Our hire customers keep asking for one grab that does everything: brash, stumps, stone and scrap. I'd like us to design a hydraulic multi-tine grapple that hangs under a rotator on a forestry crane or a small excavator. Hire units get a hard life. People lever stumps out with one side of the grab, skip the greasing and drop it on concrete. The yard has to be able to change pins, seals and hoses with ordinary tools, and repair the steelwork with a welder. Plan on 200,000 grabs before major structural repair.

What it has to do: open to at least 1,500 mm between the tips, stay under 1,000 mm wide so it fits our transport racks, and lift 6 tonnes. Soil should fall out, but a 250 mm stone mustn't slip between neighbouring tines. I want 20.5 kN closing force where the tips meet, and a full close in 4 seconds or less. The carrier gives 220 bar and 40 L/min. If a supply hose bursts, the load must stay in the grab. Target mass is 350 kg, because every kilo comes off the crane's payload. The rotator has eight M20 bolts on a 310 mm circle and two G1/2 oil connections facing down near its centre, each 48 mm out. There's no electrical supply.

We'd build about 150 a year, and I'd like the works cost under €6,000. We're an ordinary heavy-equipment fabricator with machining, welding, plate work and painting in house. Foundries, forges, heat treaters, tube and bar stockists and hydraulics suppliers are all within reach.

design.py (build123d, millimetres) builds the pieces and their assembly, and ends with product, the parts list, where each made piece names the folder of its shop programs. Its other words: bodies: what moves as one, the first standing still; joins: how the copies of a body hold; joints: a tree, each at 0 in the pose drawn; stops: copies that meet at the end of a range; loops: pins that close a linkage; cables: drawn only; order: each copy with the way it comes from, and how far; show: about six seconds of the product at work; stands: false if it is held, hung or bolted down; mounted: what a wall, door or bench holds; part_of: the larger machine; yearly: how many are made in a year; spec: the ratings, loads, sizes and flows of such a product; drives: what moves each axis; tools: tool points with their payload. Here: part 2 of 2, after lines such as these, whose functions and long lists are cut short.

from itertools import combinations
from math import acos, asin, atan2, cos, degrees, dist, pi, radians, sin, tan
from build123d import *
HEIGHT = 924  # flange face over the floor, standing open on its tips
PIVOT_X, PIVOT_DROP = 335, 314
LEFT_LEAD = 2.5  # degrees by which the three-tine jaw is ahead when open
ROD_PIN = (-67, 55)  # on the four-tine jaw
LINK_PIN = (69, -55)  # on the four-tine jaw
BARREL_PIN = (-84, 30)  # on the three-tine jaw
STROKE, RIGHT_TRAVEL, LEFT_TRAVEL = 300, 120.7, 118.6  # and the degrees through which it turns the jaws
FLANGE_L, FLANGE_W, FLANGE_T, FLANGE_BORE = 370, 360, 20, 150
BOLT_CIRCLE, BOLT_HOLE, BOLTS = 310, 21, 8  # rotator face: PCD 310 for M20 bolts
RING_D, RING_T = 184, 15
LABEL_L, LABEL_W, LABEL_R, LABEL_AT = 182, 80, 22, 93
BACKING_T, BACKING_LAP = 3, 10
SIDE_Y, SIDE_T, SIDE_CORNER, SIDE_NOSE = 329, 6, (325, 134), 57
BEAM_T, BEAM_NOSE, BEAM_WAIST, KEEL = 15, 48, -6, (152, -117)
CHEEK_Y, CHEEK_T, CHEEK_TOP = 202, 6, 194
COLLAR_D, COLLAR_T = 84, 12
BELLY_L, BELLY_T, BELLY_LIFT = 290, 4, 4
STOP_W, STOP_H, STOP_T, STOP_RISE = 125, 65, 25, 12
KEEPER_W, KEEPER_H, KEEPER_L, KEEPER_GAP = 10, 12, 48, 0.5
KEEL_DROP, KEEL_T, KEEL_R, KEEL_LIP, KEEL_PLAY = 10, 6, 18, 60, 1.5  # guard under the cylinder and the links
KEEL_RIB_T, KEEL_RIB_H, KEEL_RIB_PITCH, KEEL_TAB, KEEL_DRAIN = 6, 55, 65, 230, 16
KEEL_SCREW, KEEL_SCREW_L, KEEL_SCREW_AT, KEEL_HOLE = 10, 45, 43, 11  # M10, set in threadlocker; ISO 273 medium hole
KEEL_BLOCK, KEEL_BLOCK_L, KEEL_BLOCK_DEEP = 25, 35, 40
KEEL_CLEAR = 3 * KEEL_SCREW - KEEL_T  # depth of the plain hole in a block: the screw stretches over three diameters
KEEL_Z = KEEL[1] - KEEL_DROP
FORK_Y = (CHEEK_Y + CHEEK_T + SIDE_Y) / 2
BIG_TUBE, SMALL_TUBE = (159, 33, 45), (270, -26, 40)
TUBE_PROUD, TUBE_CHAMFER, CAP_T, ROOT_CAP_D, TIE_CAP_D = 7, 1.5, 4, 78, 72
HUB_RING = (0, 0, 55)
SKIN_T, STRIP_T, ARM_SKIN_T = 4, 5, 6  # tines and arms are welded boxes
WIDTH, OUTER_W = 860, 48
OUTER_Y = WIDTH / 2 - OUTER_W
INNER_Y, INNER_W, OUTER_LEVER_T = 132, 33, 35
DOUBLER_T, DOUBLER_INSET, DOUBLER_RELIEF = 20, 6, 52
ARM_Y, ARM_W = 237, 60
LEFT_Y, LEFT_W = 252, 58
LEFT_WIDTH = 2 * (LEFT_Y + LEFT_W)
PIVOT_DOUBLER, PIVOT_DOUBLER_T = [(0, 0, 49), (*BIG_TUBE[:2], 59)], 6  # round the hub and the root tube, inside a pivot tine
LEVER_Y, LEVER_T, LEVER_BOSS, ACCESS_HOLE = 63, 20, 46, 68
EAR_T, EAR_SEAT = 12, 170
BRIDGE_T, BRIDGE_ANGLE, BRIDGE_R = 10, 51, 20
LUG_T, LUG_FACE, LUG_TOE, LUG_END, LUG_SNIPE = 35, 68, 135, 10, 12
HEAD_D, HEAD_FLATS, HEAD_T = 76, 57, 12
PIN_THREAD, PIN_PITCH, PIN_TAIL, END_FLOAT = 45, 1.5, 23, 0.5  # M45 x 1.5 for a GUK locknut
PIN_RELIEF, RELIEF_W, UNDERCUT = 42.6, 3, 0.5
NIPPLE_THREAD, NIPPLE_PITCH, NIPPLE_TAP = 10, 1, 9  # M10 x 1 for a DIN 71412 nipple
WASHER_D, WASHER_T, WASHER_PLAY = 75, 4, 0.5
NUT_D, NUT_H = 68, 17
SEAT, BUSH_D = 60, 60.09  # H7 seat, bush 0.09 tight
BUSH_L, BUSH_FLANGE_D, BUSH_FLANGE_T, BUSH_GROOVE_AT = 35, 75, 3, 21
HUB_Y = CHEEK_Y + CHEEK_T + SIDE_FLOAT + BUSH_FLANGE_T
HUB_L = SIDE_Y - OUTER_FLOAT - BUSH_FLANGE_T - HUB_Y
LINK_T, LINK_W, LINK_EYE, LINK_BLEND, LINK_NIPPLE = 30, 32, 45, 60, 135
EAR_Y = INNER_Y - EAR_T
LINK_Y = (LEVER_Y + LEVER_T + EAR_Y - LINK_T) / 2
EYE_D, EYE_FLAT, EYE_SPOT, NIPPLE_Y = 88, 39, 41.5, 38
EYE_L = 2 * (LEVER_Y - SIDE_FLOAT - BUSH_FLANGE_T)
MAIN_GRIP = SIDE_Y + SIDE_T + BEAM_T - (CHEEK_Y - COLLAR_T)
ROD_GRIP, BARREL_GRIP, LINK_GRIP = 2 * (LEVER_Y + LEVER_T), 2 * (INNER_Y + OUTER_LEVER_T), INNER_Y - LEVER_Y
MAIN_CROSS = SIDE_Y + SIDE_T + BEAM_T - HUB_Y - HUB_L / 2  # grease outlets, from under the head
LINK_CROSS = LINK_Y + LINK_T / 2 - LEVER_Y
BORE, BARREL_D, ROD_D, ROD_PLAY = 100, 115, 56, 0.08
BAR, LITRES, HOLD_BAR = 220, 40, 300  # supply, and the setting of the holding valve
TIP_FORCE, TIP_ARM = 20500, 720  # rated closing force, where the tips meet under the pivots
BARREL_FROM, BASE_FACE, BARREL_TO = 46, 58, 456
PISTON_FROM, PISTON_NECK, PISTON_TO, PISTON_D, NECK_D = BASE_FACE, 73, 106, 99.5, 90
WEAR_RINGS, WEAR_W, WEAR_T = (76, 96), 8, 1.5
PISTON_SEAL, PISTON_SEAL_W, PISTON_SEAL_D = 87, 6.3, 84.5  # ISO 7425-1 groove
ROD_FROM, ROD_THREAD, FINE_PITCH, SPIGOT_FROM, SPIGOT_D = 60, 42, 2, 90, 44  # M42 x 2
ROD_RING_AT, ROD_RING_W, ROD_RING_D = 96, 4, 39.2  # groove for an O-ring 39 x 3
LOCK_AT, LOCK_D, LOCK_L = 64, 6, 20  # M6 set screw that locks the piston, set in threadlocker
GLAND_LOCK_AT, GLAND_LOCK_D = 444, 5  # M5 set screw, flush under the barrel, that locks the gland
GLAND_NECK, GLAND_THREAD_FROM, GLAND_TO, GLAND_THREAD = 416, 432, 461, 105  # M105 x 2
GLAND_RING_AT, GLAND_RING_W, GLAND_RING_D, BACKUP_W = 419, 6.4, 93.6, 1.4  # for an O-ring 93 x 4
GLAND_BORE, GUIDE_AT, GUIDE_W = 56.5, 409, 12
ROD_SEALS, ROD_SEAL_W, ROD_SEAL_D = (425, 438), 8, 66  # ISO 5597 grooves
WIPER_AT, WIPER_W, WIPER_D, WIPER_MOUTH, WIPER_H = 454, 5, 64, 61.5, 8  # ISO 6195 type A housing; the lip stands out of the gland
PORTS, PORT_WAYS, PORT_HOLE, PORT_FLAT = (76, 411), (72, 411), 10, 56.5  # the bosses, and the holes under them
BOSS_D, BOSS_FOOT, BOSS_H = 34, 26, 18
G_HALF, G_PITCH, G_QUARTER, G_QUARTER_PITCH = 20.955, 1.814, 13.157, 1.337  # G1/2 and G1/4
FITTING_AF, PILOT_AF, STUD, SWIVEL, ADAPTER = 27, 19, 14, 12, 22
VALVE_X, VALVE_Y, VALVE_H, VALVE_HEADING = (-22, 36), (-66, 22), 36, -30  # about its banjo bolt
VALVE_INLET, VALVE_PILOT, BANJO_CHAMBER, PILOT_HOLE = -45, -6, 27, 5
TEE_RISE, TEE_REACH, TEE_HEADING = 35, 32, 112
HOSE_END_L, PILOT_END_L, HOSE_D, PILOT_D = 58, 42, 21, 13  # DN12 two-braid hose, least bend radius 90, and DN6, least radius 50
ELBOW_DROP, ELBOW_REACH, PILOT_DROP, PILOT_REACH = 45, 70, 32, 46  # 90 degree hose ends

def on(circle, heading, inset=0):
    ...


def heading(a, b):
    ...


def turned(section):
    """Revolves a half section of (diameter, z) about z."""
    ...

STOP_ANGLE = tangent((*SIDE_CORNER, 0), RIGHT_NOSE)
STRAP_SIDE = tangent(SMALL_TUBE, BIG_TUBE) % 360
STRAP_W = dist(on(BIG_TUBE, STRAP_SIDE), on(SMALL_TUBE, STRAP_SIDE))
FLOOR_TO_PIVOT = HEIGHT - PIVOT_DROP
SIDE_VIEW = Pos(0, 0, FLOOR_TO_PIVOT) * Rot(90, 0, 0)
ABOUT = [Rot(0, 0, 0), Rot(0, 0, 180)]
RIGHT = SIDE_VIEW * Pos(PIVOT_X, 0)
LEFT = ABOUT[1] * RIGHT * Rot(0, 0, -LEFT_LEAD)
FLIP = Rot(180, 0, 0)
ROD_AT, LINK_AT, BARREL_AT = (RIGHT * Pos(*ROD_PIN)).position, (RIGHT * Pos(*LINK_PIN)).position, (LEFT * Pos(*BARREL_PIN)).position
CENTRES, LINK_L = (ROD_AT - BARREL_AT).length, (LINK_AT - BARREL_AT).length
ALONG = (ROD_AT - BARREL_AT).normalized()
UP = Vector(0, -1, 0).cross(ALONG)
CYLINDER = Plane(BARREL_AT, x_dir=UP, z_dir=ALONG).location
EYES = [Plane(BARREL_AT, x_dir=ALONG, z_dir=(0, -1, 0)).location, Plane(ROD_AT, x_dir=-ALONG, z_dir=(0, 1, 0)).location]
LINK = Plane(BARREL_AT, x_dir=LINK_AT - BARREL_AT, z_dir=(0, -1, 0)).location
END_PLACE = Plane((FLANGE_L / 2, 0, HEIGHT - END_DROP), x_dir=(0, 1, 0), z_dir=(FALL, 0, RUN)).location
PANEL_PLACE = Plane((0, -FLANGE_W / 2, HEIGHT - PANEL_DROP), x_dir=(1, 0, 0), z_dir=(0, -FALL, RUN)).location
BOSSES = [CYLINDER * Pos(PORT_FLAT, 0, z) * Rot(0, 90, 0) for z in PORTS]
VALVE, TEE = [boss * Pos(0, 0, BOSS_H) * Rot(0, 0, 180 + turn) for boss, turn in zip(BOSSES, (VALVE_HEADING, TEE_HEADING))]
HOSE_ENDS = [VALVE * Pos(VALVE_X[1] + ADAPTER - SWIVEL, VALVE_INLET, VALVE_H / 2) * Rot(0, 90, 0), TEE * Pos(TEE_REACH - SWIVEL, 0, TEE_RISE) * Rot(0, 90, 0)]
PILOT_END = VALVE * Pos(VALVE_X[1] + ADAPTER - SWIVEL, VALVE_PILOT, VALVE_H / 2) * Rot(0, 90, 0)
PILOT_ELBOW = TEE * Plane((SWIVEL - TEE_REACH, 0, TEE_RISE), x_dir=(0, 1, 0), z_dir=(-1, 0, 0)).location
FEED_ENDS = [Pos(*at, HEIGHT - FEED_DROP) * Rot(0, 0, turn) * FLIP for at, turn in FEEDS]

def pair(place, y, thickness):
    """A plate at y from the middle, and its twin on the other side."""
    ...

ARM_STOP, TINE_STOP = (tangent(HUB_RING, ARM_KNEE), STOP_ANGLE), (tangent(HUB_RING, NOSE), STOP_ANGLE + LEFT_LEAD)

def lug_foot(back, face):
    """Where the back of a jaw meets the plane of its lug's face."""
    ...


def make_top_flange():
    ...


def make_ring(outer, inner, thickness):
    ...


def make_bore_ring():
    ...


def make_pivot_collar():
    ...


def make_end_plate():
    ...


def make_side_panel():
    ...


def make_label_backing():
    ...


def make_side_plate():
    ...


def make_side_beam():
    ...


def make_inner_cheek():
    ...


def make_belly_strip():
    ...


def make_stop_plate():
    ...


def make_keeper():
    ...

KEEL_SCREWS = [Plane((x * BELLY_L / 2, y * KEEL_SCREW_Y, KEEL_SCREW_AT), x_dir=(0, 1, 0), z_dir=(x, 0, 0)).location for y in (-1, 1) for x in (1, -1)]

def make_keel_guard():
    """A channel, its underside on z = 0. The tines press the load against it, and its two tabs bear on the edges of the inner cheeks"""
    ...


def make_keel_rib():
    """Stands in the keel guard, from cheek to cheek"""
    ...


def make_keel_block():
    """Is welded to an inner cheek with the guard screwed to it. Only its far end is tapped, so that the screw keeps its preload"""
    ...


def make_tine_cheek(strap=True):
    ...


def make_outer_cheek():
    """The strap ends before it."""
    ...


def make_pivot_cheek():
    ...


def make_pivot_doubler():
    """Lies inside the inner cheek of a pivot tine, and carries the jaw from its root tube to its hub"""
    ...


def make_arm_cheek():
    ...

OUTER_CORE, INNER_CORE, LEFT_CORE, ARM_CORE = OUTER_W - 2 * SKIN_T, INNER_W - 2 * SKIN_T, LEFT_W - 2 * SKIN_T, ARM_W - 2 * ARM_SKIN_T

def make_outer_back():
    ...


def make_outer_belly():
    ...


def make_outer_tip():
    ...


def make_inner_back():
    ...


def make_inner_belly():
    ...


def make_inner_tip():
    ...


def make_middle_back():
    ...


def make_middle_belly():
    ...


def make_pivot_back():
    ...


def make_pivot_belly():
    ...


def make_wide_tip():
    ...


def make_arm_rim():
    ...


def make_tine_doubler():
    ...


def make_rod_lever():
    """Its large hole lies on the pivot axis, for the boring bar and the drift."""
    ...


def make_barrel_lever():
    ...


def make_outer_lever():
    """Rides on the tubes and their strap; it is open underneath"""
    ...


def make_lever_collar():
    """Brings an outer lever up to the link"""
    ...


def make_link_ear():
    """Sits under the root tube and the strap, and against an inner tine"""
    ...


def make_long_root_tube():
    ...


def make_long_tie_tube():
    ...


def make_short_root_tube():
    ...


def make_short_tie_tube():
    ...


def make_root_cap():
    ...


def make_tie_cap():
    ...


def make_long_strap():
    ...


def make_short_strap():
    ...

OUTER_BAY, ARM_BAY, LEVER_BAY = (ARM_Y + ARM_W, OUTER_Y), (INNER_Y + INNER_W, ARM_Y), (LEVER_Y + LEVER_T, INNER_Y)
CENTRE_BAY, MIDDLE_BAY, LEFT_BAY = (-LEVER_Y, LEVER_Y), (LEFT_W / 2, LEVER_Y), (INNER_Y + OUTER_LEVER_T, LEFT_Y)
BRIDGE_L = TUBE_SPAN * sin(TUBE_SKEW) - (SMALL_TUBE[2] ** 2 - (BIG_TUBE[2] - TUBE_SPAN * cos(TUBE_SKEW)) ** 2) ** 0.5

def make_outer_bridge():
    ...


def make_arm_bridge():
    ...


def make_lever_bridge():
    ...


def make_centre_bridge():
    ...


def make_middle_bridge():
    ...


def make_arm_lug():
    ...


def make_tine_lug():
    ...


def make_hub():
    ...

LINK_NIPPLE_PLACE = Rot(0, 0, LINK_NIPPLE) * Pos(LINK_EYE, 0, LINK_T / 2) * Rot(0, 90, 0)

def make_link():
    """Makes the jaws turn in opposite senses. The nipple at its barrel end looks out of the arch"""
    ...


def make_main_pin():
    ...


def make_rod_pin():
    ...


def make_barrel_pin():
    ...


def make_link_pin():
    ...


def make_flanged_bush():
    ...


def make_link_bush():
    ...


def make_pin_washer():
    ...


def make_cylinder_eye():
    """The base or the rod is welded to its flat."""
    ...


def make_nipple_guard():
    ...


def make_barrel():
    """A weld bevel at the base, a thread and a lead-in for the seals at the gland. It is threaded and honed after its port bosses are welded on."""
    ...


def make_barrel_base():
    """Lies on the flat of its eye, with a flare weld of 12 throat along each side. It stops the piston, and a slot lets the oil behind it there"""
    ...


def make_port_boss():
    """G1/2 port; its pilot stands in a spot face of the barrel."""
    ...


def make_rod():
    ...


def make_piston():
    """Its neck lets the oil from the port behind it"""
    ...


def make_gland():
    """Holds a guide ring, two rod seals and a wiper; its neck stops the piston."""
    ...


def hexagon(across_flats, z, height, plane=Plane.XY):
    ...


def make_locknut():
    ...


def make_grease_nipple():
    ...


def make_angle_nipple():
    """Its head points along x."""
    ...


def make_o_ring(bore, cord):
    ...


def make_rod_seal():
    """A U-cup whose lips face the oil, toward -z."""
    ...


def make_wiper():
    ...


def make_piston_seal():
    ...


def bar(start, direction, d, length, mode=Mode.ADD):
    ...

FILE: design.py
def make_holding_valve():
    """Lies on the base port. Oil goes in freely, and comes out only while the opening line pilots it or over HOLD_BAR; its cartridge is inside"""
    (back, front), (near, far), z = VALVE_X, VALVE_Y, VALVE_H / 2
    with BuildPart() as part:
        with Locations((back, near, 0)):
            Box(front - back, far - near, VALVE_H, align=Align.MIN)
        hexagon(FITTING_AF, 0, 12, Plane((0, near, z), z_dir=(0, -1, 0)))
        for y, flats, d, hole in ((VALVE_INLET, FITTING_AF, G_HALF, PORT_HOLE), (VALVE_PILOT, PILOT_AF, G_QUARTER, PILOT_HOLE)):
            hexagon(flats, 0, ADAPTER - STUD, Plane((front, y, z), z_dir=(1, 0, 0)))
            bar((front, y, z), (1, 0, 0), d, ADAPTER)
            bar((front, y, z), (1, 0, 0), hole, ADAPTER, Mode.SUBTRACT)
        bar((0, 0, 0), (0, 0, 1), G_HALF + 0.2, VALVE_H, Mode.SUBTRACT)
        bar((0, 0, z / 2), (0, 0, 1), BANJO_CHAMBER, z, Mode.SUBTRACT)
        bar((0, 0, z), (0, -1, 0), PORT_HOLE + 2, PORT_HOLE - VALVE_INLET, Mode.SUBTRACT)
        bar((0, VALVE_INLET, z), (1, 0, 0), PORT_HOLE, front, Mode.SUBTRACT)
    return part.part


def make_banjo_bolt():
    """Its head bears on z = 0."""
    with BuildPart() as part:
        hexagon(FITTING_AF, 0, 10)
        bar((0, 0, 0), (0, 0, -1), G_HALF, VALVE_H + STUD)
        bar((0, 0, -VALVE_H / 4), (0, 0, -1), PORT_HOLE + 2, VALVE_H + STUD, Mode.SUBTRACT)
        bar((0, -G_HALF, -VALVE_H / 2), (0, 1, 0), PORT_HOLE, 2 * G_HALF, Mode.SUBTRACT)
    return part.part


def make_port_tee():
    """G1/2 stud down from z = 0, G1/2 cone outlet along x, G1/4 outlet for the pilot line opposite."""
    with BuildPart() as part:
        bar((0, 0, -STUD), (0, 0, 1), G_HALF, STUD + TEE_RISE)
        hexagon(FITTING_AF, 0, 8)
        with Locations((0, 0, TEE_RISE)):
            Box(22, 22, 22)
        for side, d, hole in ((1, G_HALF, PORT_HOLE), (-1, G_QUARTER, PILOT_HOLE)):
            bar((0, 0, TEE_RISE), (side, 0, 0), d, TEE_REACH)
            bar((0, 0, TEE_RISE), (side, 0, 0), hole, TEE_REACH, Mode.SUBTRACT)
        bar((0, 0, -STUD), (0, 0, 1), PORT_HOLE + 1, STUD + TEE_RISE + 6, Mode.SUBTRACT)
    return part.part


def make_swivel_end(flats, thread, hole, hose, length, reach=0):
    """Swivel nut, insert and crimped ferrule: straight along z, or with a reach swept round to x at that length."""
    nut, ferrule, bend = SWIVEL + 7, 1.6 * hose, hose
    with BuildPart() as part:
        hexagon(flats, 0, nut)
        with BuildLine(Plane.XZ) as path:
            FilletPolyline((0, 0), (0, length), (reach, length), radius=bend) if reach else Line((0, 0), (0, length))
        bar(path.line @ 1, -(path.line % 1), hose + 5, min(ferrule, (reach or length) - bend - 2))
        for d, mode in ((hole + 6, Mode.ADD), (hole, Mode.SUBTRACT)):
            with BuildSketch() as section:
                Circle(d / 2)
            sweep(section.sketch, path.line, mode=mode)
        bar((0, 0, 0), (0, 0, 1), thread, SWIVEL, Mode.SUBTRACT)
    return part.part


def make_hose_end():
    return make_swivel_end(FITTING_AF, G_HALF, PORT_HOLE, HOSE_D, HOSE_END_L)


def make_feed_hose_end():
    return make_swivel_end(FITTING_AF, G_HALF, PORT_HOLE, HOSE_D, ELBOW_DROP, ELBOW_REACH)


def make_pilot_hose_end():
    return make_swivel_end(PILOT_AF, G_QUARTER, PILOT_HOLE, PILOT_D, PILOT_END_L)


def make_pilot_elbow():
    return make_swivel_end(PILOT_AF, G_QUARTER, PILOT_HOLE, PILOT_D, PILOT_DROP, PILOT_REACH)


def make_keel_screw():
    with BuildPart() as part:
        turned([(0, 0), (KEEL_SCREW, 0), (KEEL_SCREW, 1 - KEEL_SCREW_L), (KEEL_SCREW - 2, -KEEL_SCREW_L), (0, -KEEL_SCREW_L)])
        hexagon(16, 0, 6.4)
    return part.part


def make_set_screw(d, length):
    with BuildPart() as part:
        turned([(0, 0), (d, 0), (d, 0.6 - length), (d - 1.2, -length), (0, -length)])
        with BuildSketch():
            RegularPolygon(d / 4, 6, major_radius=False)
        extrude(amount=-0.4 * d, mode=Mode.SUBTRACT)
    return part.part


# ---- Places of the copies
def boxes(jaw, y, width, skin):
    """Cheeks, then cores, of two boxes that stand at y from the middle."""
    faces = pair(jaw, y, width)
    return [face * Pos(0, 0, z) for face in faces for z in (0, width - skin)], [face * Pos(0, 0, skin) for face in faces]


def bridges(jaw, bay, sides=(1, -1)):
    lie = Plane((*on(BIG_TUBE, BRIDGE_ANGLE), 0), x_dir=(*on((0, 0, 1), BRIDGE_ANGLE - 90), 0), z_dir=(*on((0, 0, 1), BRIDGE_ANGLE), 0)).location
    return [jaw * Pos(0, 0, side * sum(bay) / 2) * lie * Pos(BRIDGE_L / 2, 0) for side in sides]


def strap_place(jaw):
    middle = on((*on(BIG_TUBE, STRAP_SIDE), STRAP_W / 2), STRAP_SIDE + 90)
    return jaw * Plane((*middle, 0), x_dir=(*on((0, 0, 1), STRAP_SIDE + 90), 0), z_dir=(*on((0, 0, 1), STRAP_SIDE), 0)).location


def caps(tube):
    return [end for jaw, width in ((RIGHT, WIDTH), (LEFT, LEFT_WIDTH)) for end in ends(jaw * Pos(*tube[:2]), width + 2 * (TUBE_PROUD - CAP_T))]


def lugs(jaw, back, face, y):
    return pair(jaw * Pos(*lug_foot(back, face)) * Rot(0, 0, back - 90), y - LUG_T / 2, LUG_T)


def ends(place, length):
    """Both end faces of something centred on place, z outward."""
    return [place * Pos(0, 0, length / 2), place * Rot(0, 180, 0) * Pos(0, 0, length / 2)]


OUTER_CHEEKS, OUTER_CORES = boxes(RIGHT, OUTER_Y, OUTER_W, SKIN_T)
INNER_CHEEKS, INNER_CORES = boxes(RIGHT, INNER_Y, INNER_W, SKIN_T)
ARM_CHEEKS, ARM_CORES = boxes(RIGHT, ARM_Y, ARM_W, ARM_SKIN_T)
PIVOT_CHEEKS, PIVOT_CORES = boxes(LEFT, LEFT_Y, LEFT_W, SKIN_T)
MIDDLE_CHEEKS, MIDDLE_CORE = pair(LEFT, LEFT_CORE / 2, SKIN_T)[::-1], LEFT * Pos(0, 0, -LEFT_CORE / 2)
CORNERS = [turn * SIDE_VIEW * Pos(way * PIVOT_X, 0) for turn, way in zip(ABOUT + ABOUT[::-1], (1, -1, 1, -1))]  # right near, right far, left far, left near
HUBS = [corner * Pos(0, 0, HUB_Y + HUB_L / 2) for corner in CORNERS]
STOP_PLACE = Pos(*SIDE_CORNER) * Rot(0, 0, STOP_ANGLE) * Pos(0, STOP_RISE - STOP_H / 2) * Rot(0, 90, 0)
STOPS = [turn * SIDE_VIEW * Pos(0, 0, side * FORK_Y) * STOP_PLACE for turn in ABOUT for side in (1, -1)]
MAIN_PINS = [corner * Pos(0, 0, SIDE_Y + SIDE_T + BEAM_T) for corner in CORNERS]
ROD_PIN_PLACE = RIGHT * Pos(*ROD_PIN, -ROD_GRIP / 2) * Rot(0, 0, heading(ROD_PIN, HUB_RING)) * FLIP  # a flat faces the pivot, so that the head passes the arm
BARREL_PIN_PLACE = LEFT * Pos(*BARREL_PIN, BARREL_GRIP / 2) * Rot(0, 0, STOP_ANGLE + LEFT_LEAD + LEFT_TRAVEL + 180)  # with the jaws shut, a flat passes the side plate
LINK_PINS = [RIGHT * Pos(*LINK_PIN, LEVER_Y) * FLIP, RIGHT * Pos(*LINK_PIN, -LEVER_Y)]
PINS = [*[(at, MAIN_GRIP, MAIN_CROSS) for at in MAIN_PINS], (ROD_PIN_PLACE, ROD_GRIP, None), (BARREL_PIN_PLACE, BARREL_GRIP, None), *[(at, LINK_GRIP, LINK_CROSS) for at in LINK_PINS]]
SHOULDERS = [at * Pos(0, 0, -grip - END_FLOAT) * FLIP for at, grip, _ in PINS]
KEEPER_X = HEAD_FLATS / 2 + KEEPER_GAP + KEEPER_W / 2
KEEPERS = [*[at * Pos(side * KEEPER_X, 0) for at in MAIN_PINS for side in (1, -1)], *[at * Pos(KEEPER_X, 0) for at, _, _ in PINS[4:]]]
TAILS = [at * Pos(0, 0, PIN_TAIL) for at, (_, _, outlet) in zip(SHOULDERS, PINS) if outlet]
PIN_NIPPLES = [Plane(tail.position, x_dir=(0, 0, look), z_dir=Plane(tail).z_dir).location for tail, look in zip(TAILS, (1, 1, -1, -1, -1, -1))]  # up or down, whichever is clear when the jaws are open
EYE_NIPPLES = [eye * Pos(0, EYE_SPOT, z) * Rot(-90, 0, 0) for eye in EYES for z in (NIPPLE_Y, -NIPPLE_Y)]
LINKS = pair(LINK, LINK_Y, LINK_T)
KEEL_PLACE = Pos(0, 0, FLOOR_TO_PIVOT + KEEL_Z)


def inside(z):
    return CYLINDER * Pos(0, 0, z)


def copies(make, places):
    piece = make()
    return [place * piece for place in places]


if __name__ == "__main__":
    assembly = Compound(children=[
        Pos(0, 0, HEIGHT - FLANGE_T) * make_top_flange(),  # Top flange-1
        Pos(0, 0, HEIGHT - FLANGE_T - RING_T) * make_bore_ring(),  # Bore ring-1
        *copies(make_end_plate, [turn * END_PLACE for turn in ABOUT]),  # End plate
        *copies(make_side_panel, [turn * PANEL_PLACE for turn in ABOUT]),  # Side panel
        *copies(make_label_backing, [turn * PANEL_PLACE * Pos(0, -LABEL_AT, -BACKING_T) for turn in ABOUT]),  # Label backing
        *copies(make_side_plate, [turn * SIDE_VIEW * Pos(0, 0, SIDE_Y) for turn in ABOUT]),  # Side plate
        *copies(make_side_beam, [turn * SIDE_VIEW * Pos(0, 0, SIDE_Y + SIDE_T) for turn in ABOUT]),  # Side beam
        *copies(make_inner_cheek, [turn * SIDE_VIEW * Pos(0, 0, CHEEK_Y) for turn in ABOUT]),  # Inner cheek
        *copies(make_pivot_collar, [corner * Pos(0, 0, CHEEK_Y - COLLAR_T) for corner in CORNERS]),  # Pivot collar
        *copies(make_belly_strip, [turn * Pos(0, -FORK_Y, FLOOR_TO_PIVOT + KEEL[1] + BELLY_LIFT) for turn in ABOUT]),  # Belly strip
        *copies(make_stop_plate, STOPS),  # Stop plate
        *copies(make_keeper, KEEPERS),  # Keeper
        KEEL_PLACE * make_keel_guard(),  # Keel guard-1
        *copies(make_keel_rib, [KEEL_PLACE * Plane.YZ.location * Pos(0, KEEL_T, k * KEEL_RIB_PITCH - KEEL_RIB_T / 2) for k in (-1, 0, 1)]),  # Keel rib
        *copies(make_keel_block, [KEEL_PLACE * at * Pos(0, 0, -KEEL_T) for at in KEEL_SCREWS]),  # Keel block
        *copies(make_keel_screw, [KEEL_PLACE * at for at in KEEL_SCREWS]),  # Keel screw
        RIGHT * Pos(*BIG_TUBE[:2]) * make_long_root_tube(),  # Long root tube-1
        RIGHT * Pos(*SMALL_TUBE[:2]) * make_long_tie_tube(),  # Long tie tube-1
        LEFT * Pos(*BIG_TUBE[:2]) * make_short_root_tube(),  # Short root tube-1
        LEFT * Pos(*SMALL_TUBE[:2]) * make_short_tie_tube(),  # Short tie tube-1
        strap_place(RIGHT) * make_long_strap(),  # Long strap-1
        strap_place(LEFT) * make_short_strap(),  # Short strap-1
        *copies(make_root_cap, caps(BIG_TUBE)),  # Root cap
        *copies(make_tie_cap, caps(SMALL_TUBE)),  # Tie cap
        *copies(make_tine_cheek, INNER_CHEEKS + MIDDLE_CHEEKS),  # Tine cheek
        *copies(make_outer_cheek, OUTER_CHEEKS),  # Outer cheek
        *copies(make_outer_back, OUTER_CORES),  # Outer back
        *copies(make_outer_belly, OUTER_CORES),  # Outer belly
        *copies(make_outer_tip, OUTER_CORES),  # Outer tip
        *copies(make_inner_back, INNER_CORES),  # Inner back
        *copies(make_inner_belly, INNER_CORES),  # Inner belly
        *copies(make_inner_tip, INNER_CORES),  # Inner tip
        *copies(make_tine_doubler, pair(RIGHT, INNER_Y - DOUBLER_T, DOUBLER_T)),  # Tine doubler
        *copies(make_arm_cheek, ARM_CHEEKS),  # Arm cheek
        *copies(make_arm_rim, ARM_CORES),  # Arm rim
        *copies(make_pivot_cheek, PIVOT_CHEEKS),  # Pivot cheek
        *copies(make_pivot_doubler, pair(LEFT, LEFT_Y + SKIN_T, PIVOT_DOUBLER_T)),  # Pivot doubler
        *copies(make_pivot_back, PIVOT_CORES),  # Pivot back
        *copies(make_pivot_belly, PIVOT_CORES),  # Pivot belly
        MIDDLE_CORE * make_middle_back(),  # Middle back-1
        MIDDLE_CORE * make_middle_belly(),  # Middle belly-1
        *copies(make_wide_tip, [*PIVOT_CORES, MIDDLE_CORE]),  # Wide tip
        *copies(make_hub, HUBS),  # Hub
        *copies(make_rod_lever, pair(RIGHT, LEVER_Y, LEVER_T)),  # Rod lever
        *copies(make_link_ear, pair(RIGHT, EAR_Y, EAR_T)),  # Link ear
        *copies(make_barrel_lever, pair(LEFT, LEVER_Y, LEVER_T)),  # Barrel lever
        *copies(make_outer_lever, pair(LEFT, INNER_Y, OUTER_LEVER_T)),  # Outer lever
        *copies(make_lever_collar, pair(LEFT * Pos(*BARREL_PIN), EAR_Y, EAR_T)),  # Lever collar
        *copies(make_centre_bridge, bridges(RIGHT, CENTRE_BAY, [1])),  # Centre bridge
        *copies(make_lever_bridge, bridges(RIGHT, LEVER_BAY) + bridges(LEFT, LEVER_BAY)),  # Lever bridge
        *copies(make_arm_bridge, bridges(RIGHT, ARM_BAY)),  # Arm bridge
        *copies(make_outer_bridge, bridges(RIGHT, OUTER_BAY) + bridges(LEFT, LEFT_BAY)),  # Outer bridge
        *copies(make_middle_bridge, bridges(LEFT, MIDDLE_BAY)),  # Middle bridge
        *copies(make_arm_lug, lugs(RIGHT, *ARM_STOP, ARM_Y + ARM_W / 2)),  # Arm lug
        *copies(make_tine_lug, lugs(LEFT, *TINE_STOP, LEFT_Y + LEFT_W / 2)),  # Tine lug
        *copies(make_link, LINKS),  # Link
        *copies(make_link_bush, [link * Pos(x, 0, LINK_T) * Rot(0, 0, LINK_NIPPLE - 90) for link in LINKS for x in (0, LINK_L)]),  # Link bush
        *copies(make_flanged_bush, [end for hub in HUBS for end in ends(hub, HUB_L)] + [end for eye in EYES for end in ends(eye, EYE_L)]),  # Flanged bush
        *copies(make_main_pin, MAIN_PINS),  # Main pin
        ROD_PIN_PLACE * make_rod_pin(),  # Rod pin-1
        BARREL_PIN_PLACE * make_barrel_pin(),  # Barrel pin-1
        *copies(make_link_pin, LINK_PINS),  # Link pin
        *copies(make_pin_washer, SHOULDERS),  # Pin washer
        *copies(make_locknut, [at * Pos(0, 0, WASHER_T) for at in SHOULDERS]),  # Locknut
        *copies(make_grease_nipple, EYE_NIPPLES + [link * LINK_NIPPLE_PLACE for link in LINKS]),  # Grease nipple
        *copies(make_angle_nipple, PIN_NIPPLES),  # Angle nipple
        CYLINDER * make_barrel(),  # Barrel-1
        CYLINDER * make_barrel_base(),  # Barrel base-1
        CYLINDER * make_rod(),  # Rod-1
        CYLINDER * make_piston(),  # Piston-1
        CYLINDER * make_gland(),  # Gland-1
        *copies(make_cylinder_eye, EYES),  # Cylinder eye
        *copies(make_nipple_guard, EYE_NIPPLES),  # Nipple guard
        *copies(make_port_boss, BOSSES),  # Port boss
        inside(LOCK_AT) * Rot(0, 90, 0) * Pos(0, 0, ROD_THREAD / 2 + LOCK_L) * make_set_screw(LOCK_D, LOCK_L),  # Set screw-1
        inside(GLAND_LOCK_AT) * Rot(0, -90, 0) * Pos(0, 0, BARREL_D / 2) * make_set_screw(GLAND_LOCK_D, GLAND_LOCK_D),  # Gland screw-1
        inside(ROD_RING_AT + ROD_RING_W / 2) * make_o_ring(39, 3),  # Rod O-ring-1
        inside(PISTON_SEAL) * make_piston_seal(),  # Piston seal-1
        *[inside(z + 0.1) * make_ring(BORE - 0.08, BORE - 2 * WEAR_T, WEAR_W - 0.2) for z in WEAR_RINGS],  # Wear ring
        inside(GLAND_RING_AT + (GLAND_RING_W - BACKUP_W) / 2) * make_o_ring(93, 4),  # Gland O-ring-1
        inside(GLAND_RING_AT + GLAND_RING_W - BACKUP_W) * make_ring(BORE, GLAND_RING_D, BACKUP_W),  # Backup ring-1
        inside(GUIDE_AT + 0.1) * make_ring(ROD_D + 2 * WEAR_T, ROD_D, GUIDE_W - 0.2),  # Guide ring-1
        *copies(make_rod_seal, [inside(z) for z in ROD_SEALS]),  # Rod seal
        inside(WIPER_AT) * make_wiper(),  # Wiper-1
        VALVE * make_holding_valve(),  # Holding valve-1
        VALVE * Pos(0, 0, VALVE_H) * make_banjo_bolt(),  # Banjo bolt-1
        TEE * make_port_tee(),  # Port tee-1
        *copies(make_hose_end, HOSE_ENDS),  # Hose end
        *copies(make_feed_hose_end, FEED_ENDS),  # Feed hose end
        PILOT_END * make_pilot_hose_end(),  # Pilot hose end-1
        PILOT_ELBOW * make_pilot_elbow(),  # Pilot elbow-1
    ])


# ---- Product
def named(piece, *numbers):
    return [f"{piece}-{k}" for k in numbers]


def first(piece, count):
    return named(piece, *range(1, count + 1))


def welds(a, *others):
    return [[a, other, "weld"] for other in others]


def way(place, x=0, y=0, z=1):
    """A direction of a place, in the product's frame."""
    return list((place * Pos(x, y, z)).position - place.position)


def put(names, direction=None, travel=60):
    step = {"put": [names] if isinstance(names, str) else names}
    return step | ({"from": list(direction), "travel": travel} if direction else {})


def group(name, *steps):
    return {"group": name, "steps": list(steps)}


def thread(male, d, pitch, start, end):
    return {"male": male, "d": d, "pitch": pitch, "from": list(start), "to": list(end)}


def pin_threads(grip, greased=False):
    tail = -grip - END_FLOAT - PIN_TAIL
    return [thread(True, PIN_THREAD, PIN_PITCH, (0, 0, tail), (0, 0, tail + PIN_TAIL - RELIEF_W)), thread(False, NIPPLE_THREAD, NIPPLE_PITCH, (0, 0, tail), (0, 0, tail + NIPPLE_TAP))][:1 + greased]


HALF, QUARTER = (G_HALF, G_PITCH), (G_QUARTER, G_QUARTER_PITCH)


def outlet(size, x, y, z):
    """The thread of a cone outlet that ends at x."""
    return thread(True, *size, (x, y, z), (x - STUD * x / abs(x), y, z))


def swivel(size):
    return [thread(False, *size, (0, 0, 0), (0, 0, SWIVEL))]


PAINT, BARREL_PAINT = "#74747f paint", "#a7b9d2 paint"
S355, WEAR, ALLOY = "structural steel S355", "wear steel 450 HB", "alloy steel 42CrMo4"

MADE = [
    (S355, PAINT, ["Top flange", "Bore ring", "End plate", "Side panel", "Label backing", "Side plate", "Side beam", "Pivot collar", "Stop plate", "Keeper", "Keel block",
                   "Root cap", "Tie cap", "Hub", "Lever collar", "Arm lug", "Tine lug", "Cylinder eye", "Nipple guard"]),
    (WEAR, PAINT, ["Long root tube", "Long tie tube", "Short root tube", "Short tie tube"]),
    (WEAR, PAINT, ["Inner cheek", "Belly strip", "Keel guard", "Keel rib", "Tine cheek", "Outer cheek", "Outer back", "Outer belly", "Outer tip", "Inner back", "Inner belly", "Inner tip",
                   "Tine doubler", "Arm cheek", "Arm rim", "Pivot cheek", "Pivot doubler", "Pivot back", "Pivot belly", "Middle back", "Middle belly", "Wide tip", "Long strap", "Short strap",
                   "Centre bridge", "Lever bridge", "Arm bridge", "Outer bridge", "Middle bridge", "Rod lever", "Link ear", "Barrel lever", "Outer lever", "Link"]),
    (ALLOY, PAINT, ["Main pin", "Rod pin", "Barrel pin", "Link pin"]),
    (S355, BARREL_PAINT, ["Barrel", "Barrel base", "Port boss"]),
    (S355, "zinc steel", ["Pin washer"]),
    ("phosphor bronze", "bronze", ["Flanged bush", "Link bush"]),
    (S355, "chrome", ["Rod"]),
    ("ductile iron", "steel", ["Piston"]),
    ("ductile iron", "zinc steel", ["Gland"]),
]
THREADS = {
    "Main pin": pin_threads(MAIN_GRIP, True), "Rod pin": pin_threads(ROD_GRIP), "Barrel pin": pin_threads(BARREL_GRIP), "Link pin": pin_threads(LINK_GRIP, True),
    "Link": [thread(False, NIPPLE_THREAD, NIPPLE_PITCH, *[(*on((0, 0, r), LINK_NIPPLE), LINK_T / 2) for r in (LINK_EYE, SEAT / 2)])],
    "Keel block": [thread(False, KEEL_SCREW, 1.5, (0, 0, -KEEL_CLEAR), (0, 0, -KEEL_BLOCK_DEEP))],
    "Cylinder eye": [thread(False, NIPPLE_THREAD, NIPPLE_PITCH, (0, EYE_SPOT, z), (0, SEAT / 2, z)) for z in (-NIPPLE_Y, NIPPLE_Y)],
    "Port boss": [thread(False, G_HALF, G_PITCH, (0, 0, BOSS_H), (0, 0, 0))],
    "Barrel": [thread(False, GLAND_THREAD, FINE_PITCH, (0, 0, BARREL_TO), (0, 0, GLAND_THREAD_FROM)),
               thread(False, GLAND_LOCK_D, 0.8, (-BARREL_D / 2, 0, GLAND_LOCK_AT), (-GLAND_THREAD / 2, 0, GLAND_LOCK_AT))],
    "Gland": [thread(True, GLAND_THREAD, FINE_PITCH, (0, 0, GLAND_THREAD_FROM), (0, 0, BARREL_TO - RELIEF_W))],
    "Rod": [thread(True, ROD_THREAD, FINE_PITCH, (0, 0, ROD_FROM), (0, 0, SPIGOT_FROM - 4))],
    "Piston": [thread(False, ROD_THREAD, FINE_PITCH, (0, 0, PISTON_FROM), (0, 0, SPIGOT_FROM - 2)), thread(False, LOCK_D, 1, (NECK_D / 2, 0, LOCK_AT), (ROD_THREAD / 2, 0, LOCK_AT))],
}
FITTING = {"material": "steel", "finish": "zinc steel"}
BOUGHT = {
    "Locknut": {"bought": "self-locking slotted nut GUK M45x1.5", **FITTING, "grams": 220, "threads": [thread(False, PIN_THREAD, PIN_PITCH, (0, 0, 0), (0, 0, NUT_H))]},
    "Grease nipple": {"bought": "grease nipple DIN 71412 A M10x1", **FITTING, "grams": 7, "threads": [thread(True, NIPPLE_THREAD, NIPPLE_PITCH, (0, 0, 0), (0, 0, -5.5))]},
    "Angle nipple": {"bought": "90 degree grease nipple DIN 71412 C M10x1", **FITTING, "grams": 12, "threads": [thread(True, NIPPLE_THREAD, NIPPLE_PITCH, (0, 0, 0), (0, 0, -5.5))]},
    "Keel screw": {"bought": f"ISO4017 M{KEEL_SCREW}x{KEEL_SCREW_L}"},
    "Set screw": {"bought": f"ISO4026 M{LOCK_D}x{LOCK_L}"},
    "Gland screw": {"bought": f"ISO4026 M{GLAND_LOCK_D}x{GLAND_LOCK_D}"},
    "Rod O-ring": {"bought": "ORING 39x3", "material": "rubber NBR"},
    "Gland O-ring": {"bought": "ORING 93x4", "material": "rubber NBR"},
    "Backup ring": {"bought": "split PTFE backup ring 93.6x100x1.4", "material": "PTFE", "finish": "white plastic", "grams": 3, "flexible": True},
    "Piston seal": {"bought": "double-acting polyurethane piston seal 100x84.5x6.3, 400 bar", "material": "TPU", "finish": "blue rubber", "grams": 16},
    "Rod seal": {"bought": "polyurethane U-cup rod seal 56x66x8, 400 bar", "material": "TPU", "finish": "blue rubber", "grams": 7},
    "Wiper": {"bought": "polyurethane wiper seal ISO 6195 A 56x64x5/8", "material": "TPU", "finish": "black rubber", "grams": 4},
    "Wear ring": {"bought": "split guide band 100x97x8", "material": "phenolic laminate", "finish": "brown plastic", "grams": 5, "flexible": True},
    "Guide ring": {"bought": "split guide band 56x59x12", "material": "phenolic laminate", "finish": "brown plastic", "grams": 4, "flexible": True},
    "Holding valve": {"bought": f"banjo-mounted load-holding (overcentre) valve G1/2 with adapters, pilot ratio 4.5, set to {HOLD_BAR} bar, 60 L/min, 350 bar", **FITTING, "grams": 1350,
                      "threads": [outlet(size, VALVE_X[1] + ADAPTER, y, VALVE_H / 2) for size, y in ((HALF, VALVE_INLET), (QUARTER, VALVE_PILOT))]},
    "Banjo bolt": {"bought": "banjo bolt G1/2 with two bonded seals, 350 bar", **FITTING, "grams": 140, "threads": [thread(True, *HALF, (0, 0, -VALVE_H - STUD), (0, 0, 4 - VALVE_H))]},
    "Port tee": {"bought": "adjustable hydraulic branch tee G1/2 x G1/2 x G1/4 with sealing ring, 315 bar", **FITTING, "grams": 210,
                 "threads": [thread(True, *HALF, (0, 0, 0), (0, 0, -STUD)), outlet(HALF, TEE_REACH, 0, TEE_RISE), outlet(QUARTER, -TEE_REACH, 0, TEE_RISE)]},
    "Hose end": {"bought": "crimped G1/2 swivel end of a DN12 SAE 100 R19 hose, 280 bar, burst 1120 bar", **FITTING, "grams": 160, "threads": swivel(HALF)},
    "Feed hose end": {"bought": "crimped 90 degree G1/2 swivel end of a DN12 SAE 100 R19 hose, 280 bar, burst 1120 bar", "material": "steel", "finish": "blackened steel", "grams": 190, "threads": swivel(HALF)},
    "Pilot hose end": {"bought": "crimped G1/4 swivel end of a DN6 SAE 100 R19 hose, 280 bar", **FITTING, "grams": 55, "threads": swivel(QUARTER)},
    "Pilot elbow": {"bought": "crimped 90 degree G1/4 swivel end of a DN6 SAE 100 R19 hose, 280 bar", **FITTING, "grams": 70, "threads": swivel(QUARTER)},
}

# Each box: its two cheeks, then what lies between them.
BOXES = {
    **{f"outer tine {k}": (named("Outer cheek", 2 * k - 1, 2 * k), [f"Outer {part}-{k}" for part in ("tip", "back", "belly")]) for k in (1, 2)},
    **{f"inner tine {k}": (named("Tine cheek", 2 * k - 1, 2 * k), [f"Inner {part}-{k}" for part in ("tip", "back", "belly")]) for k in (1, 2)},
    **{f"arm {k}": (named("Arm cheek", 2 * k - 1, 2 * k), [f"Arm rim-{k}"]) for k in (1, 2)},
    **{f"pivot tine {k}": (named("Pivot cheek", 2 * k - 1, 2 * k), [f"Wide tip-{k}", f"Pivot back-{k}", f"Pivot belly-{k}"]) for k in (1, 2)},
    "middle tine": (named("Tine cheek", 5, 6), ["Wide tip-3", "Middle back-1", "Middle belly-1"]),
}
RIGHT_TUBES, LEFT_TUBES = ["Long root tube-1", "Long tie tube-1"], ["Short root tube-1", "Short tie tube-1"]
HUB_BOXES = ["arm 1", "arm 2", "pivot tine 1", "pivot tine 2"]
CORNER_SIDES = (1, 2, 2, 1)
NEAR, FAR, ABOVE, BELOW = (0, -1, 0), (0, 1, 0), (0, 0, 1), (0, 0, -1)


def cheek(box, outward):
    """The cheek of a box that looks out to the side, or in to the middle."""
    return BOXES[box][0][outward == box.endswith("1")]


def box_copies(*names):
    return [copy for name in names for part in BOXES[name] for copy in part]


# MAG welds throughout.
FRAME_WELDS = [
    *welds("Top flange-1", "Bore ring-1", *first("End plate", 2), *first("Side panel", 2)),
    *welds("Keel guard-1", *first("Keel rib", 3)),
    *[join for k in (1, 2) for join in (
        *welds(f"Side panel-{k}", f"Label backing-{k}", f"Side plate-{k}", *first("End plate", 2)),
        *welds(f"Inner cheek-{k}", f"Belly strip-{k}", *named("Keel block", 2 * k - 1, 2 * k), *first("End plate", 2)),
        *welds(f"Side plate-{k}", f"Side beam-{k}", f"Belly strip-{k}"))],
    *[join for k, side in enumerate(CORNER_SIDES, 1) for join in (
        *welds(f"Inner cheek-{side}", f"Pivot collar-{k}", f"Stop plate-{k}"),
        *welds(f"Stop plate-{k}", f"Side plate-{side}", f"End plate-{(k + 1) // 2}"),
        *welds(f"Side beam-{side}", *named("Keeper", 2 * k - 1, 2 * k)))],
]
# Every box is welded tight all round; the end of its last seam vents it, and is closed when it is cold.
# The inner walls of arms and pivot tines are welded from both sides, before their boxes are closed. Legs of their fillets: 6 on a hub; on a root tube 8, and 10 at a doubler.
# The levers take 12 on the root tubes, on both faces, and the lugs 8 all round. Between the hubs, all weld toes on the root tubes are ground smooth.
JAW_WELDS = [
    *[join for cheeks, cores in BOXES.values() for core in cores for join in welds(core, *cheeks)],
    *[[*two, "weld"] for _, cores in BOXES.values() for two in combinations(cores, 2)],
    *welds("Long tie tube-1", *first("Arm rim", 2)),
    *welds("Long strap-1", *RIGHT_TUBES, *first("Rod lever", 2), *first("Link ear", 2), *first("Tine cheek", 4), cheek("arm 1", False), cheek("arm 2", False)),
    *welds("Short strap-1", *LEFT_TUBES, *first("Barrel lever", 2), *first("Outer lever", 2), *BOXES["middle tine"][0], cheek("pivot tine 1", False), cheek("pivot tine 2", False)),
    *[join for name, (cheeks, _) in BOXES.items() for plate in cheeks for join in welds(plate, *(LEFT_TUBES if name.startswith(("pivot", "middle")) else RIGHT_TUBES))],
    *[join for k, name in enumerate(HUB_BOXES, 1) for join in welds(f"Hub-{k}", *BOXES[name][0])],
    *[[f"{lug}-{k}", f"{rim}-{k}", "weld"] for lug, rim in (("Arm lug", "Arm rim"), ("Tine lug", "Pivot back")) for k in (1, 2)],
    *[join for k, tubes in ((1, RIGHT_TUBES), (3, LEFT_TUBES)) for tube, cap in zip(tubes, ("Root cap", "Tie cap")) for join in welds(tube, *named(cap, k, k + 1))],
    *welds("Centre bridge-1", *RIGHT_TUBES, *first("Rod lever", 2)),
    *[join for k in (1, 2) for join in (
        *welds(f"Rod lever-{k}", *RIGHT_TUBES, f"Keeper-{10 + k}"),
        *welds(f"Link ear-{k}", RIGHT_TUBES[0], cheek(f"inner tine {k}", False)),
        *welds(f"Tine doubler-{k}", cheek(f"inner tine {k}", False)),
        *welds(f"Lever bridge-{k}", *RIGHT_TUBES, f"Rod lever-{k}", cheek(f"inner tine {k}", False)),
        *welds(f"Arm bridge-{k}", *RIGHT_TUBES, cheek(f"inner tine {k}", True), cheek(f"arm {k}", False)),
        *welds(f"Outer bridge-{k}", *RIGHT_TUBES, cheek(f"arm {k}", True), cheek(f"outer tine {k}", False)),
        *welds(f"Pivot doubler-{k}", LEFT_TUBES[0], f"Hub-{k + 2}", cheek(f"pivot tine {k}", False)),
        *welds(f"Barrel lever-{k}", *LEFT_TUBES),
        *welds(f"Outer lever-{k}", *LEFT_TUBES, f"Lever collar-{k}"),
        *welds(f"Middle bridge-{k}", *LEFT_TUBES, f"Barrel lever-{k}", f"Tine cheek-{7 - k}"),
        *welds(f"Lever bridge-{k + 2}", *LEFT_TUBES, f"Barrel lever-{k}", f"Outer lever-{k}"),
        *welds(f"Outer bridge-{k + 2}", *LEFT_TUBES, f"Outer lever-{k}", cheek(f"pivot tine {k}", False)))],
    *welds("Keeper-9", "Rod lever-2"), *welds("Keeper-10", "Outer lever-1"),
]
CYLINDER_WELDS = [*welds("Barrel-1", "Barrel base-1", *first("Port boss", 2)), *welds("Cylinder eye-1", "Barrel base-1", *named("Nipple guard", 1, 2)),
                  *welds("Cylinder eye-2", "Rod-1", *named("Nipple guard", 3, 4))]
SEATS = first("Hub", 4) + first("Cylinder eye", 2)
PRESSED = [*[[f"Flanged bush-{2 * k + j}", seat, "press"] for k, seat in enumerate(SEATS) for j in (1, 2)],
           *[[f"Link bush-{2 * k + j}", f"Link-{k + 1}", "press"] for k in (0, 1) for j in (1, 2)]]


def box_group(name):
    (low, high), cores = BOXES[name]
    up = FAR if name.startswith("middle") else NEAR
    steps = [put(low), *[put(core, up) for core in cores], put(high, up)]
    if name.startswith("inner"):
        steps.append(put(f"Tine doubler-{name[-1]}", FAR if name.endswith("1") else NEAR))
    return group(name, *steps)


def wall_group(name, hub, out):
    """The inner wall of an arm or a pivot tine, with its hub."""
    doubler = [put(f"Pivot doubler-{name[-1]}", out)] if name.startswith("pivot") else []
    return group(f"wall of {name}", put(cheek(name, False)), *doubler, put(f"Hub-{hub}", out, HUB_L))


def build_on(name, out, travel):
    """Threads that wall on the tubes, and then closes its box."""
    return [put(piece, out, travel) for piece in (f"@wall of {name}", *BOXES[name][1], cheek(name, True))]


def beam_group(k, out, inward):
    corners = [corner for corner, side in enumerate(CORNER_SIDES, 1) if side == k]
    return group(f"beam {k}", put(f"Side plate-{k}"), put(f"Side beam-{k}", out), put([f"Keeper-{2 * c - j}" for c in corners for j in (0, 1)], out),
                 put(f"Belly strip-{k}", inward), put(f"Inner cheek-{k}", inward), put(named("Pivot collar", *corners) + named("Keel block", 2 * k - 1, 2 * k), inward),
                 *[put(f"Stop plate-{c}", way(STOPS[c - 1])) for c in corners])


def press_bushes(k, place):
    return [put(f"Flanged bush-{2 * k - 1}", way(place), BUSH_L + 5), put(f"Flanged bush-{2 * k}", way(place, z=-1), BUSH_L + 5)]


def eye_steps(k):
    return [put(named("Nipple guard", 2 * k - 1, 2 * k), UP), *press_bushes(4 + k, EYES[k - 1]), put(named("Grease nipple", 2 * k - 1, 2 * k), UP, 30)]


def lock(k):
    return [put(f"Pin washer-{k}", way(SHOULDERS[k - 1]), PIN_TAIL + 2), put(f"Locknut-{k}", way(SHOULDERS[k - 1]), PIN_TAIL)]


def seated(*names):
    return {"put": list(names), "in_place": "opened"}


RIGHT_OUT, LEFT_OUT = way(RIGHT, *on((0, 0, 1), BRIDGE_ANGLE), 0), way(LEFT, *on((0, 0, 1), BRIDGE_ANGLE), 0)
ORDER = [
    beam_group(1, NEAR, FAR), beam_group(2, FAR, NEAR),
    *[group(f"panel {k}", put(f"Side panel-{k}"), put(f"Label backing-{k}", way(turn * PANEL_PLACE, z=-1))) for k, turn in enumerate(ABOUT, 1)],
    group("flange", put("Top flange-1"), put("Bore ring-1", BELOW)),
    group("keel", put("Keel guard-1"), *[put(rib, ABOVE) for rib in named("Keel rib", 2, 1, 3)]),
    group("frame", put("@beam 1"), put("@beam 2", FAR), *[put(f"End plate-{k}", ABOVE, 260) for k in (1, 2)], put("@flange", ABOVE, 100),
          *[put(f"@panel {k}", ABOVE, 200) for k in (1, 2)]),
    *[box_group(name) for name in BOXES if name not in HUB_BOXES],
    *[wall_group(name, k, (NEAR, FAR)[side - 1]) for k, (name, side) in enumerate(zip(HUB_BOXES, CORNER_SIDES), 1)],
    group("four-tine core", put(RIGHT_TUBES), put("Long strap-1", way(strap_place(RIGHT))), put("Centre bridge-1", RIGHT_OUT),
          *[step for k, side, inward in ((1, NEAR, FAR), (2, FAR, NEAR)) for step in (
              put(f"Rod lever-{k}", side, WIDTH / 2), put(f"Keeper-{10 + k}", inward, 30), *([put("Keeper-9", FAR)] if k == 2 else []),
              put(f"@inner tine {k}", side, WIDTH / 2), put(f"Link ear-{k}", way(strap_place(RIGHT)), 150), put(f"Lever bridge-{k}", RIGHT_OUT))]),
    # The welded core is line-bored for the rod pin and the link pins before the arms go on, which cover the link pins' axis. The hubs are bored last, set from these bores.
    group("four-tine jaw", put("@four-tine core"),
          *[step for k, side in ((1, NEAR), (2, FAR)) for step in (
              *build_on(f"arm {k}", side, WIDTH / 2), put(f"Arm bridge-{k}", RIGHT_OUT),
              put(f"@outer tine {k}", side, 100), put(f"Outer bridge-{k}", RIGHT_OUT), put([f"Root cap-{k}", f"Tie cap-{k}"], side))],
          *press_bushes(1, HUBS[0]), *press_bushes(2, HUBS[1])),
    *[group(f"outer lever {k}", put(f"Outer lever-{k}"), put(f"Lever collar-{k}", inward), *([put("Keeper-10", FAR)] if k == 1 else [])) for k, inward in ((1, NEAR), (2, FAR))],
    group("three-tine jaw", put(LEFT_TUBES), put("Short strap-1", way(strap_place(LEFT))), put("@middle tine", FAR, LEFT_WIDTH),
          *[step for k, side in ((1, FAR), (2, NEAR)) for step in (
              put(f"Barrel lever-{k}", side, LEFT_WIDTH / 2), put(f"Middle bridge-{k}", LEFT_OUT), put(f"@outer lever {k}", side, LEFT_WIDTH / 2), put(f"Lever bridge-{k + 2}", LEFT_OUT),
              *build_on(f"pivot tine {k}", side, 120), put(f"Outer bridge-{k + 2}", LEFT_OUT), put([f"Root cap-{k + 2}", f"Tie cap-{k + 2}"], side))],
          *press_bushes(3, HUBS[2]), *press_bushes(4, HUBS[3])),
    *[group(f"link {k}", put(f"Link-{k}"), put(named("Link bush", 2 * k - 1, 2 * k), NEAR, 40), put(f"Grease nipple-{4 + k}", way(LINK * LINK_NIPPLE_PLACE), 20)) for k in (1, 2)],
    group("gland", put("Gland-1"), seated("Guide ring-1", *first("Rod seal", 2), "Wiper-1", "Backup ring-1"), seated("Gland O-ring-1")),
    group("piston", put("Piston-1"), seated("Piston seal-1", *first("Wear ring", 2))),
    group("rod", put("Rod-1"), put("Cylinder eye-2", ALONG), *eye_steps(2), put("@gland", -ALONG, GLAND_TO), seated("Rod O-ring-1"), put("@piston", -ALONG), put("Set screw-1", UP, 30)),
    # The closed cylinder is tested at 1.5 times its working pressure.
    group("cylinder", put("Barrel-1"), put(first("Port boss", 2), UP), put("Barrel base-1", -ALONG), put("Cylinder eye-1", -ALONG), *eye_steps(1),
          put("@rod", ALONG, BARREL_TO), put("Gland screw-1", -UP, 15), put("Port tee-1", UP), put("Holding valve-1", UP), put("Banjo bolt-1", UP),
          put("Pilot hose end-1", way(PILOT_END), 30), put("Pilot elbow-1", way(PILOT_ELBOW), 30), *[put(f"Hose end-{k}", way(HOSE_ENDS[k - 1]), 30) for k in (1, 2)]),
    put("@three-tine jaw"), put("@cylinder", ABOVE, 200), put("@link 1", (1, 0, 0), 200), put("@link 2", (1, 0, 0), 200), put("Barrel pin-1", FAR, BARREL_GRIP + 30), *lock(6),
    put("@four-tine jaw", (1, 0, 0), 300),
    *[step for k, side in ((1, 1), (2, -1)) for step in (
        {"put": [f"Link pin-{k}"], "path": [[0, side * (LINK_GRIP + PIN_TAIL + 2), 0], [0, 0, -150]]}, *lock(6 + k), put(f"Angle nipple-{4 + k}", (0, -side, 0), 25))],
    put("Rod pin-1", FAR, ROD_GRIP + 30), *lock(5),
    put("@frame", ABOVE, 400),
    *[step for k, pin in enumerate(MAIN_PINS, 1) for step in (put(f"Main pin-{k}", way(pin), MAIN_GRIP + 30), *lock(k), put(f"Angle nipple-{k}", way(pin, z=-1), 25))],
    # The lugs are set on shims of LUG_GAP at a dry fit, with the piston home, and welded before painting; the frame then goes on over part-closed jaws
    put(first("Arm lug", 2), (0.5, 0, 0.87)), put(first("Tine lug", 2), (-0.5, 0, 0.87)),
    put("@keel", BELOW, 100), *[put(f"Keel screw-{k}", way(at), KEEL_SCREW_L + 5) for k, at in enumerate(KEEL_SCREWS, 1)],
    put(first("Feed hose end", 2), ABOVE, 150),
]


def ferrule(body, end, length, sign, reach=0):
    """Where a hose leaves (1) or enters (-1) its end."""
    return [body, list((end * Pos(reach, 0, length)).position), way(end, sign, 0, 0) if reach else way(end, z=sign)]


def under_hood(body, x, y, drop, direction):
    return [body, [x, y, HEIGHT - drop], direction]


CLOSING_LOOP = [under_hood("frame", 83, -172, 183, [1, 0, 0.15]), under_hood("frame", 208, -75, 126, [0, 0.9, 0.44])]
OPENING_LOOP = [under_hood("barrel", -48, 171, 149, [-1, -0.2, 0.15]), under_hood("frame", -96, -31, 81, [0.9, -0.4, 0.15])]
PUSH = round(BAR / 10 * pi * BORE**2 / 4)
SPEED = round(LITRES * 1e6 / 60 / (pi * BORE**2 / 4))
Y_AXIS = [0, 1, 0]
product = {
    "name": "Hydraulic seven-tine grapple",
    "yearly": 150,
    "pieces": {**{name: {"folder": name.lower().replace(" ", "_"), "material": material, "finish": finish, **({"threads": THREADS[name]} if name in THREADS else {})}
                  for material, finish, names in MADE for name in names}, **BOUGHT},
    "bodies": {
        "frame": ["Top flange-1"],
        "four-tine jaw": [*RIGHT_TUBES, *box_copies(*[f"{box} {k}" for box in ("outer tine", "inner tine", "arm") for k in (1, 2)]), "Long strap-1", "Centre bridge-1", "Rod pin-1",
                          *[copy for piece in ("Root cap", "Tie cap", "Tine doubler", "Hub", "Rod lever", "Link ear", "Lever bridge", "Arm bridge", "Outer bridge", "Arm lug", "Link pin") for copy in first(piece, 2)],
                          *first("Flanged bush", 4), *named("Keeper", 9, 11, 12), *named("Pin washer", 5, 7, 8), *named("Locknut", 5, 7, 8), *named("Angle nipple", 5, 6)],
        "three-tine jaw": [*LEFT_TUBES, *box_copies("pivot tine 1", "pivot tine 2", "middle tine"), "Short strap-1", "Barrel pin-1", "Keeper-10", "Pin washer-6", "Locknut-6",
                           *[copy for piece in ("Root cap", "Tie cap", "Hub", "Lever bridge", "Outer bridge") for copy in named(piece, 3, 4)],
                           *[copy for piece in ("Barrel lever", "Outer lever", "Lever collar", "Middle bridge", "Tine lug", "Pivot doubler") for copy in first(piece, 2)],
                           *named("Flanged bush", 5, 6, 7, 8)],
        "barrel": ["Barrel-1", "Barrel base-1", "Cylinder eye-1", "Gland-1", "Gland screw-1", "Gland O-ring-1", "Backup ring-1", "Guide ring-1", "Wiper-1", *named("Flanged bush", 9, 10),
                   "Holding valve-1", "Banjo bolt-1", "Port tee-1", "Pilot hose end-1", "Pilot elbow-1",
                   *[copy for piece in ("Rod seal", "Port boss", "Hose end", "Nipple guard", "Grease nipple") for copy in first(piece, 2)]],
        "rod": ["Rod-1", "Cylinder eye-2", "Piston-1", "Piston seal-1", "Rod O-ring-1", "Set screw-1", *first("Wear ring", 2),
                *named("Flanged bush", 11, 12), *named("Grease nipple", 3, 4), *named("Nipple guard", 3, 4)],
        "near link": ["Link-1", "Grease nipple-5", *named("Link bush", 1, 2)],
        "far link": ["Link-2", "Grease nipple-6", *named("Link bush", 3, 4)],
    },
    "joins": FRAME_WELDS + JAW_WELDS + CYLINDER_WELDS + PRESSED,
    "joints": [
        {"name": "four-tine pivot", "type": "hinge", "on": "frame", "moves": "four-tine jaw", "at": list(RIGHT.position), "axis": Y_AXIS, "range": [0, RIGHT_TRAVEL]},
        {"name": "three-tine pivot", "type": "hinge", "on": "frame", "moves": "three-tine jaw", "at": list(LEFT.position), "axis": [0, -1, 0], "range": [0, LEFT_TRAVEL]},
        {"name": "barrel eye", "type": "hinge", "on": "three-tine jaw", "moves": "barrel", "at": list(BARREL_AT), "axis": Y_AXIS},
        {"name": "stroke", "type": "slide", "on": "barrel", "moves": "rod", "at": list(inside(GLAND_TO).position), "axis": list(ALONG), "range": [0, STROKE]},
        *[{"name": f"{side} link eye", "type": "hinge", "on": "three-tine jaw", "moves": f"{side} link", "at": list((link * Pos(0, 0, LINK_T / 2)).position), "axis": Y_AXIS}
          for side, link in zip(("near", "far"), LINKS)],
    ],
    "loops": [{"between": ["rod", "four-tine jaw"], "at": list(ROD_AT), "axis": Y_AXIS},
              *[{"between": [f"{side} link", "four-tine jaw"], "at": list((link * Pos(LINK_L, 0, LINK_T / 2)).position), "axis": Y_AXIS} for side, link in zip(("near", "far"), LINKS)]],
    "stops": [{"joint": "stroke", "at": 0, "between": ["Piston-1", "Barrel base-1"]}, {"joint": "stroke", "at": STROKE, "between": ["Piston-1", "Gland-1"]}],
    # The brake is the holding valve, which holds 236 kN. Rated is the push, which closes; on the rod side the same pressure pulls with 119 kN
    "drives": [{"joint": "stroke", "by": ["Barrel-1", "Piston-1"], "rated": PUSH, "peak": PUSH, "speed": SPEED, "brake": True}],
    # The middle of the face against which the tines clamp the load. Its weight lies on the crossed tines of both jaws; a round one wedges them apart, and asks up to 169 kN of the cylinder with the tips meeting
    "tools": [{"on": "Keel guard-1", "at": list(KEEL_PLACE.position), "payload_kg": 6000}],
    # Supply: oil at 220 bar and 40 L/min from the carrier, whose valve, relief and lockout control it through the rotator. There are no electrics.
    # Closing line: rotator, first hose (645 between its ferrules), holding valve, base port. Opening line: rotator, second hose (575), tee, gland port; from the tee a third hose pilots the valve.
    # The feed ends are drawn up through the flange's bore and screwed to the rotator while it hangs over the flange; it then holds them
    # Each hose lies in a loop across the whole hood, which rolls half as far as the barrel travels; the points of a loop ride on one body or the other
    "cables": [
        {"d": HOSE_D, "finish": "black rubber", "through": [ferrule("barrel", HOSE_ENDS[0], HOSE_END_L, 1), *CLOSING_LOOP, ferrule("frame", FEED_ENDS[0], ELBOW_DROP, -1, ELBOW_REACH)]},
        {"d": HOSE_D, "finish": "black rubber", "through": [ferrule("barrel", HOSE_ENDS[1], HOSE_END_L, 1), *OPENING_LOOP, ferrule("frame", FEED_ENDS[1], ELBOW_DROP, -1, ELBOW_REACH)]},
        {"d": PILOT_D, "finish": "black rubber", "through": [ferrule("barrel", PILOT_END, PILOT_END_L, 1), ferrule("barrel", PILOT_ELBOW, PILOT_DROP, -1, PILOT_REACH)]},
    ],
    "order": ORDER,
    "show": [{"move": {"stroke": 0.6 * STROKE}, "seconds": 2}, {"move": {"stroke": STROKE}, "seconds": 1.5}, {"move": {"stroke": 0}, "seconds": 2.5}],
    "stands": False,
    "mounted": ["Top flange-1"],
    "part_of": "forestry crane or excavator with a rotator",
    "spec": {"size": [None, WIDTH, None], "grams": 350000, "mates": [["Top flange-1", f"PCD {BOLT_CIRCLE}"], ["Feed hose end-1", "G1/2"], ["Feed hose end-2", "G1/2"]],
             "loads": [{"in": "Barrel-1", "bar": HOLD_BAR}, {"on": "Keel guard-1", "newtons": 2 * TIP_FORCE, "way": [0, 0, 1]},
                       {"on": "Wide tip-3", "newtons": round(TIP_FORCE / 3), "way": [-1, 0, 0]}, {"on": "Outer tip-1", "newtons": round(TIP_FORCE / 4), "way": [1, 0, 0]}],
             "work": [{"drive": "stroke", "by": "fluid", "out": "four-tine pivot", "travel": 120, "newtons": TIP_FORCE * TIP_ARM, "rated": PUSH}],
             "flows": [{"of": "hydraulic oil", "bar": BAR, "bore": 8, "in": list((end * Pos(0, 0, HOSE_END_L - 14)).position), "out": list((inside(z) * Pos((BORE + NECK_D) / 4, 0)).position)}
                       for end, z in zip(HOSE_ENDS, (PORT_WAYS[0] - PORT_HOLE / 4, PORT_WAYS[1]))]},
}
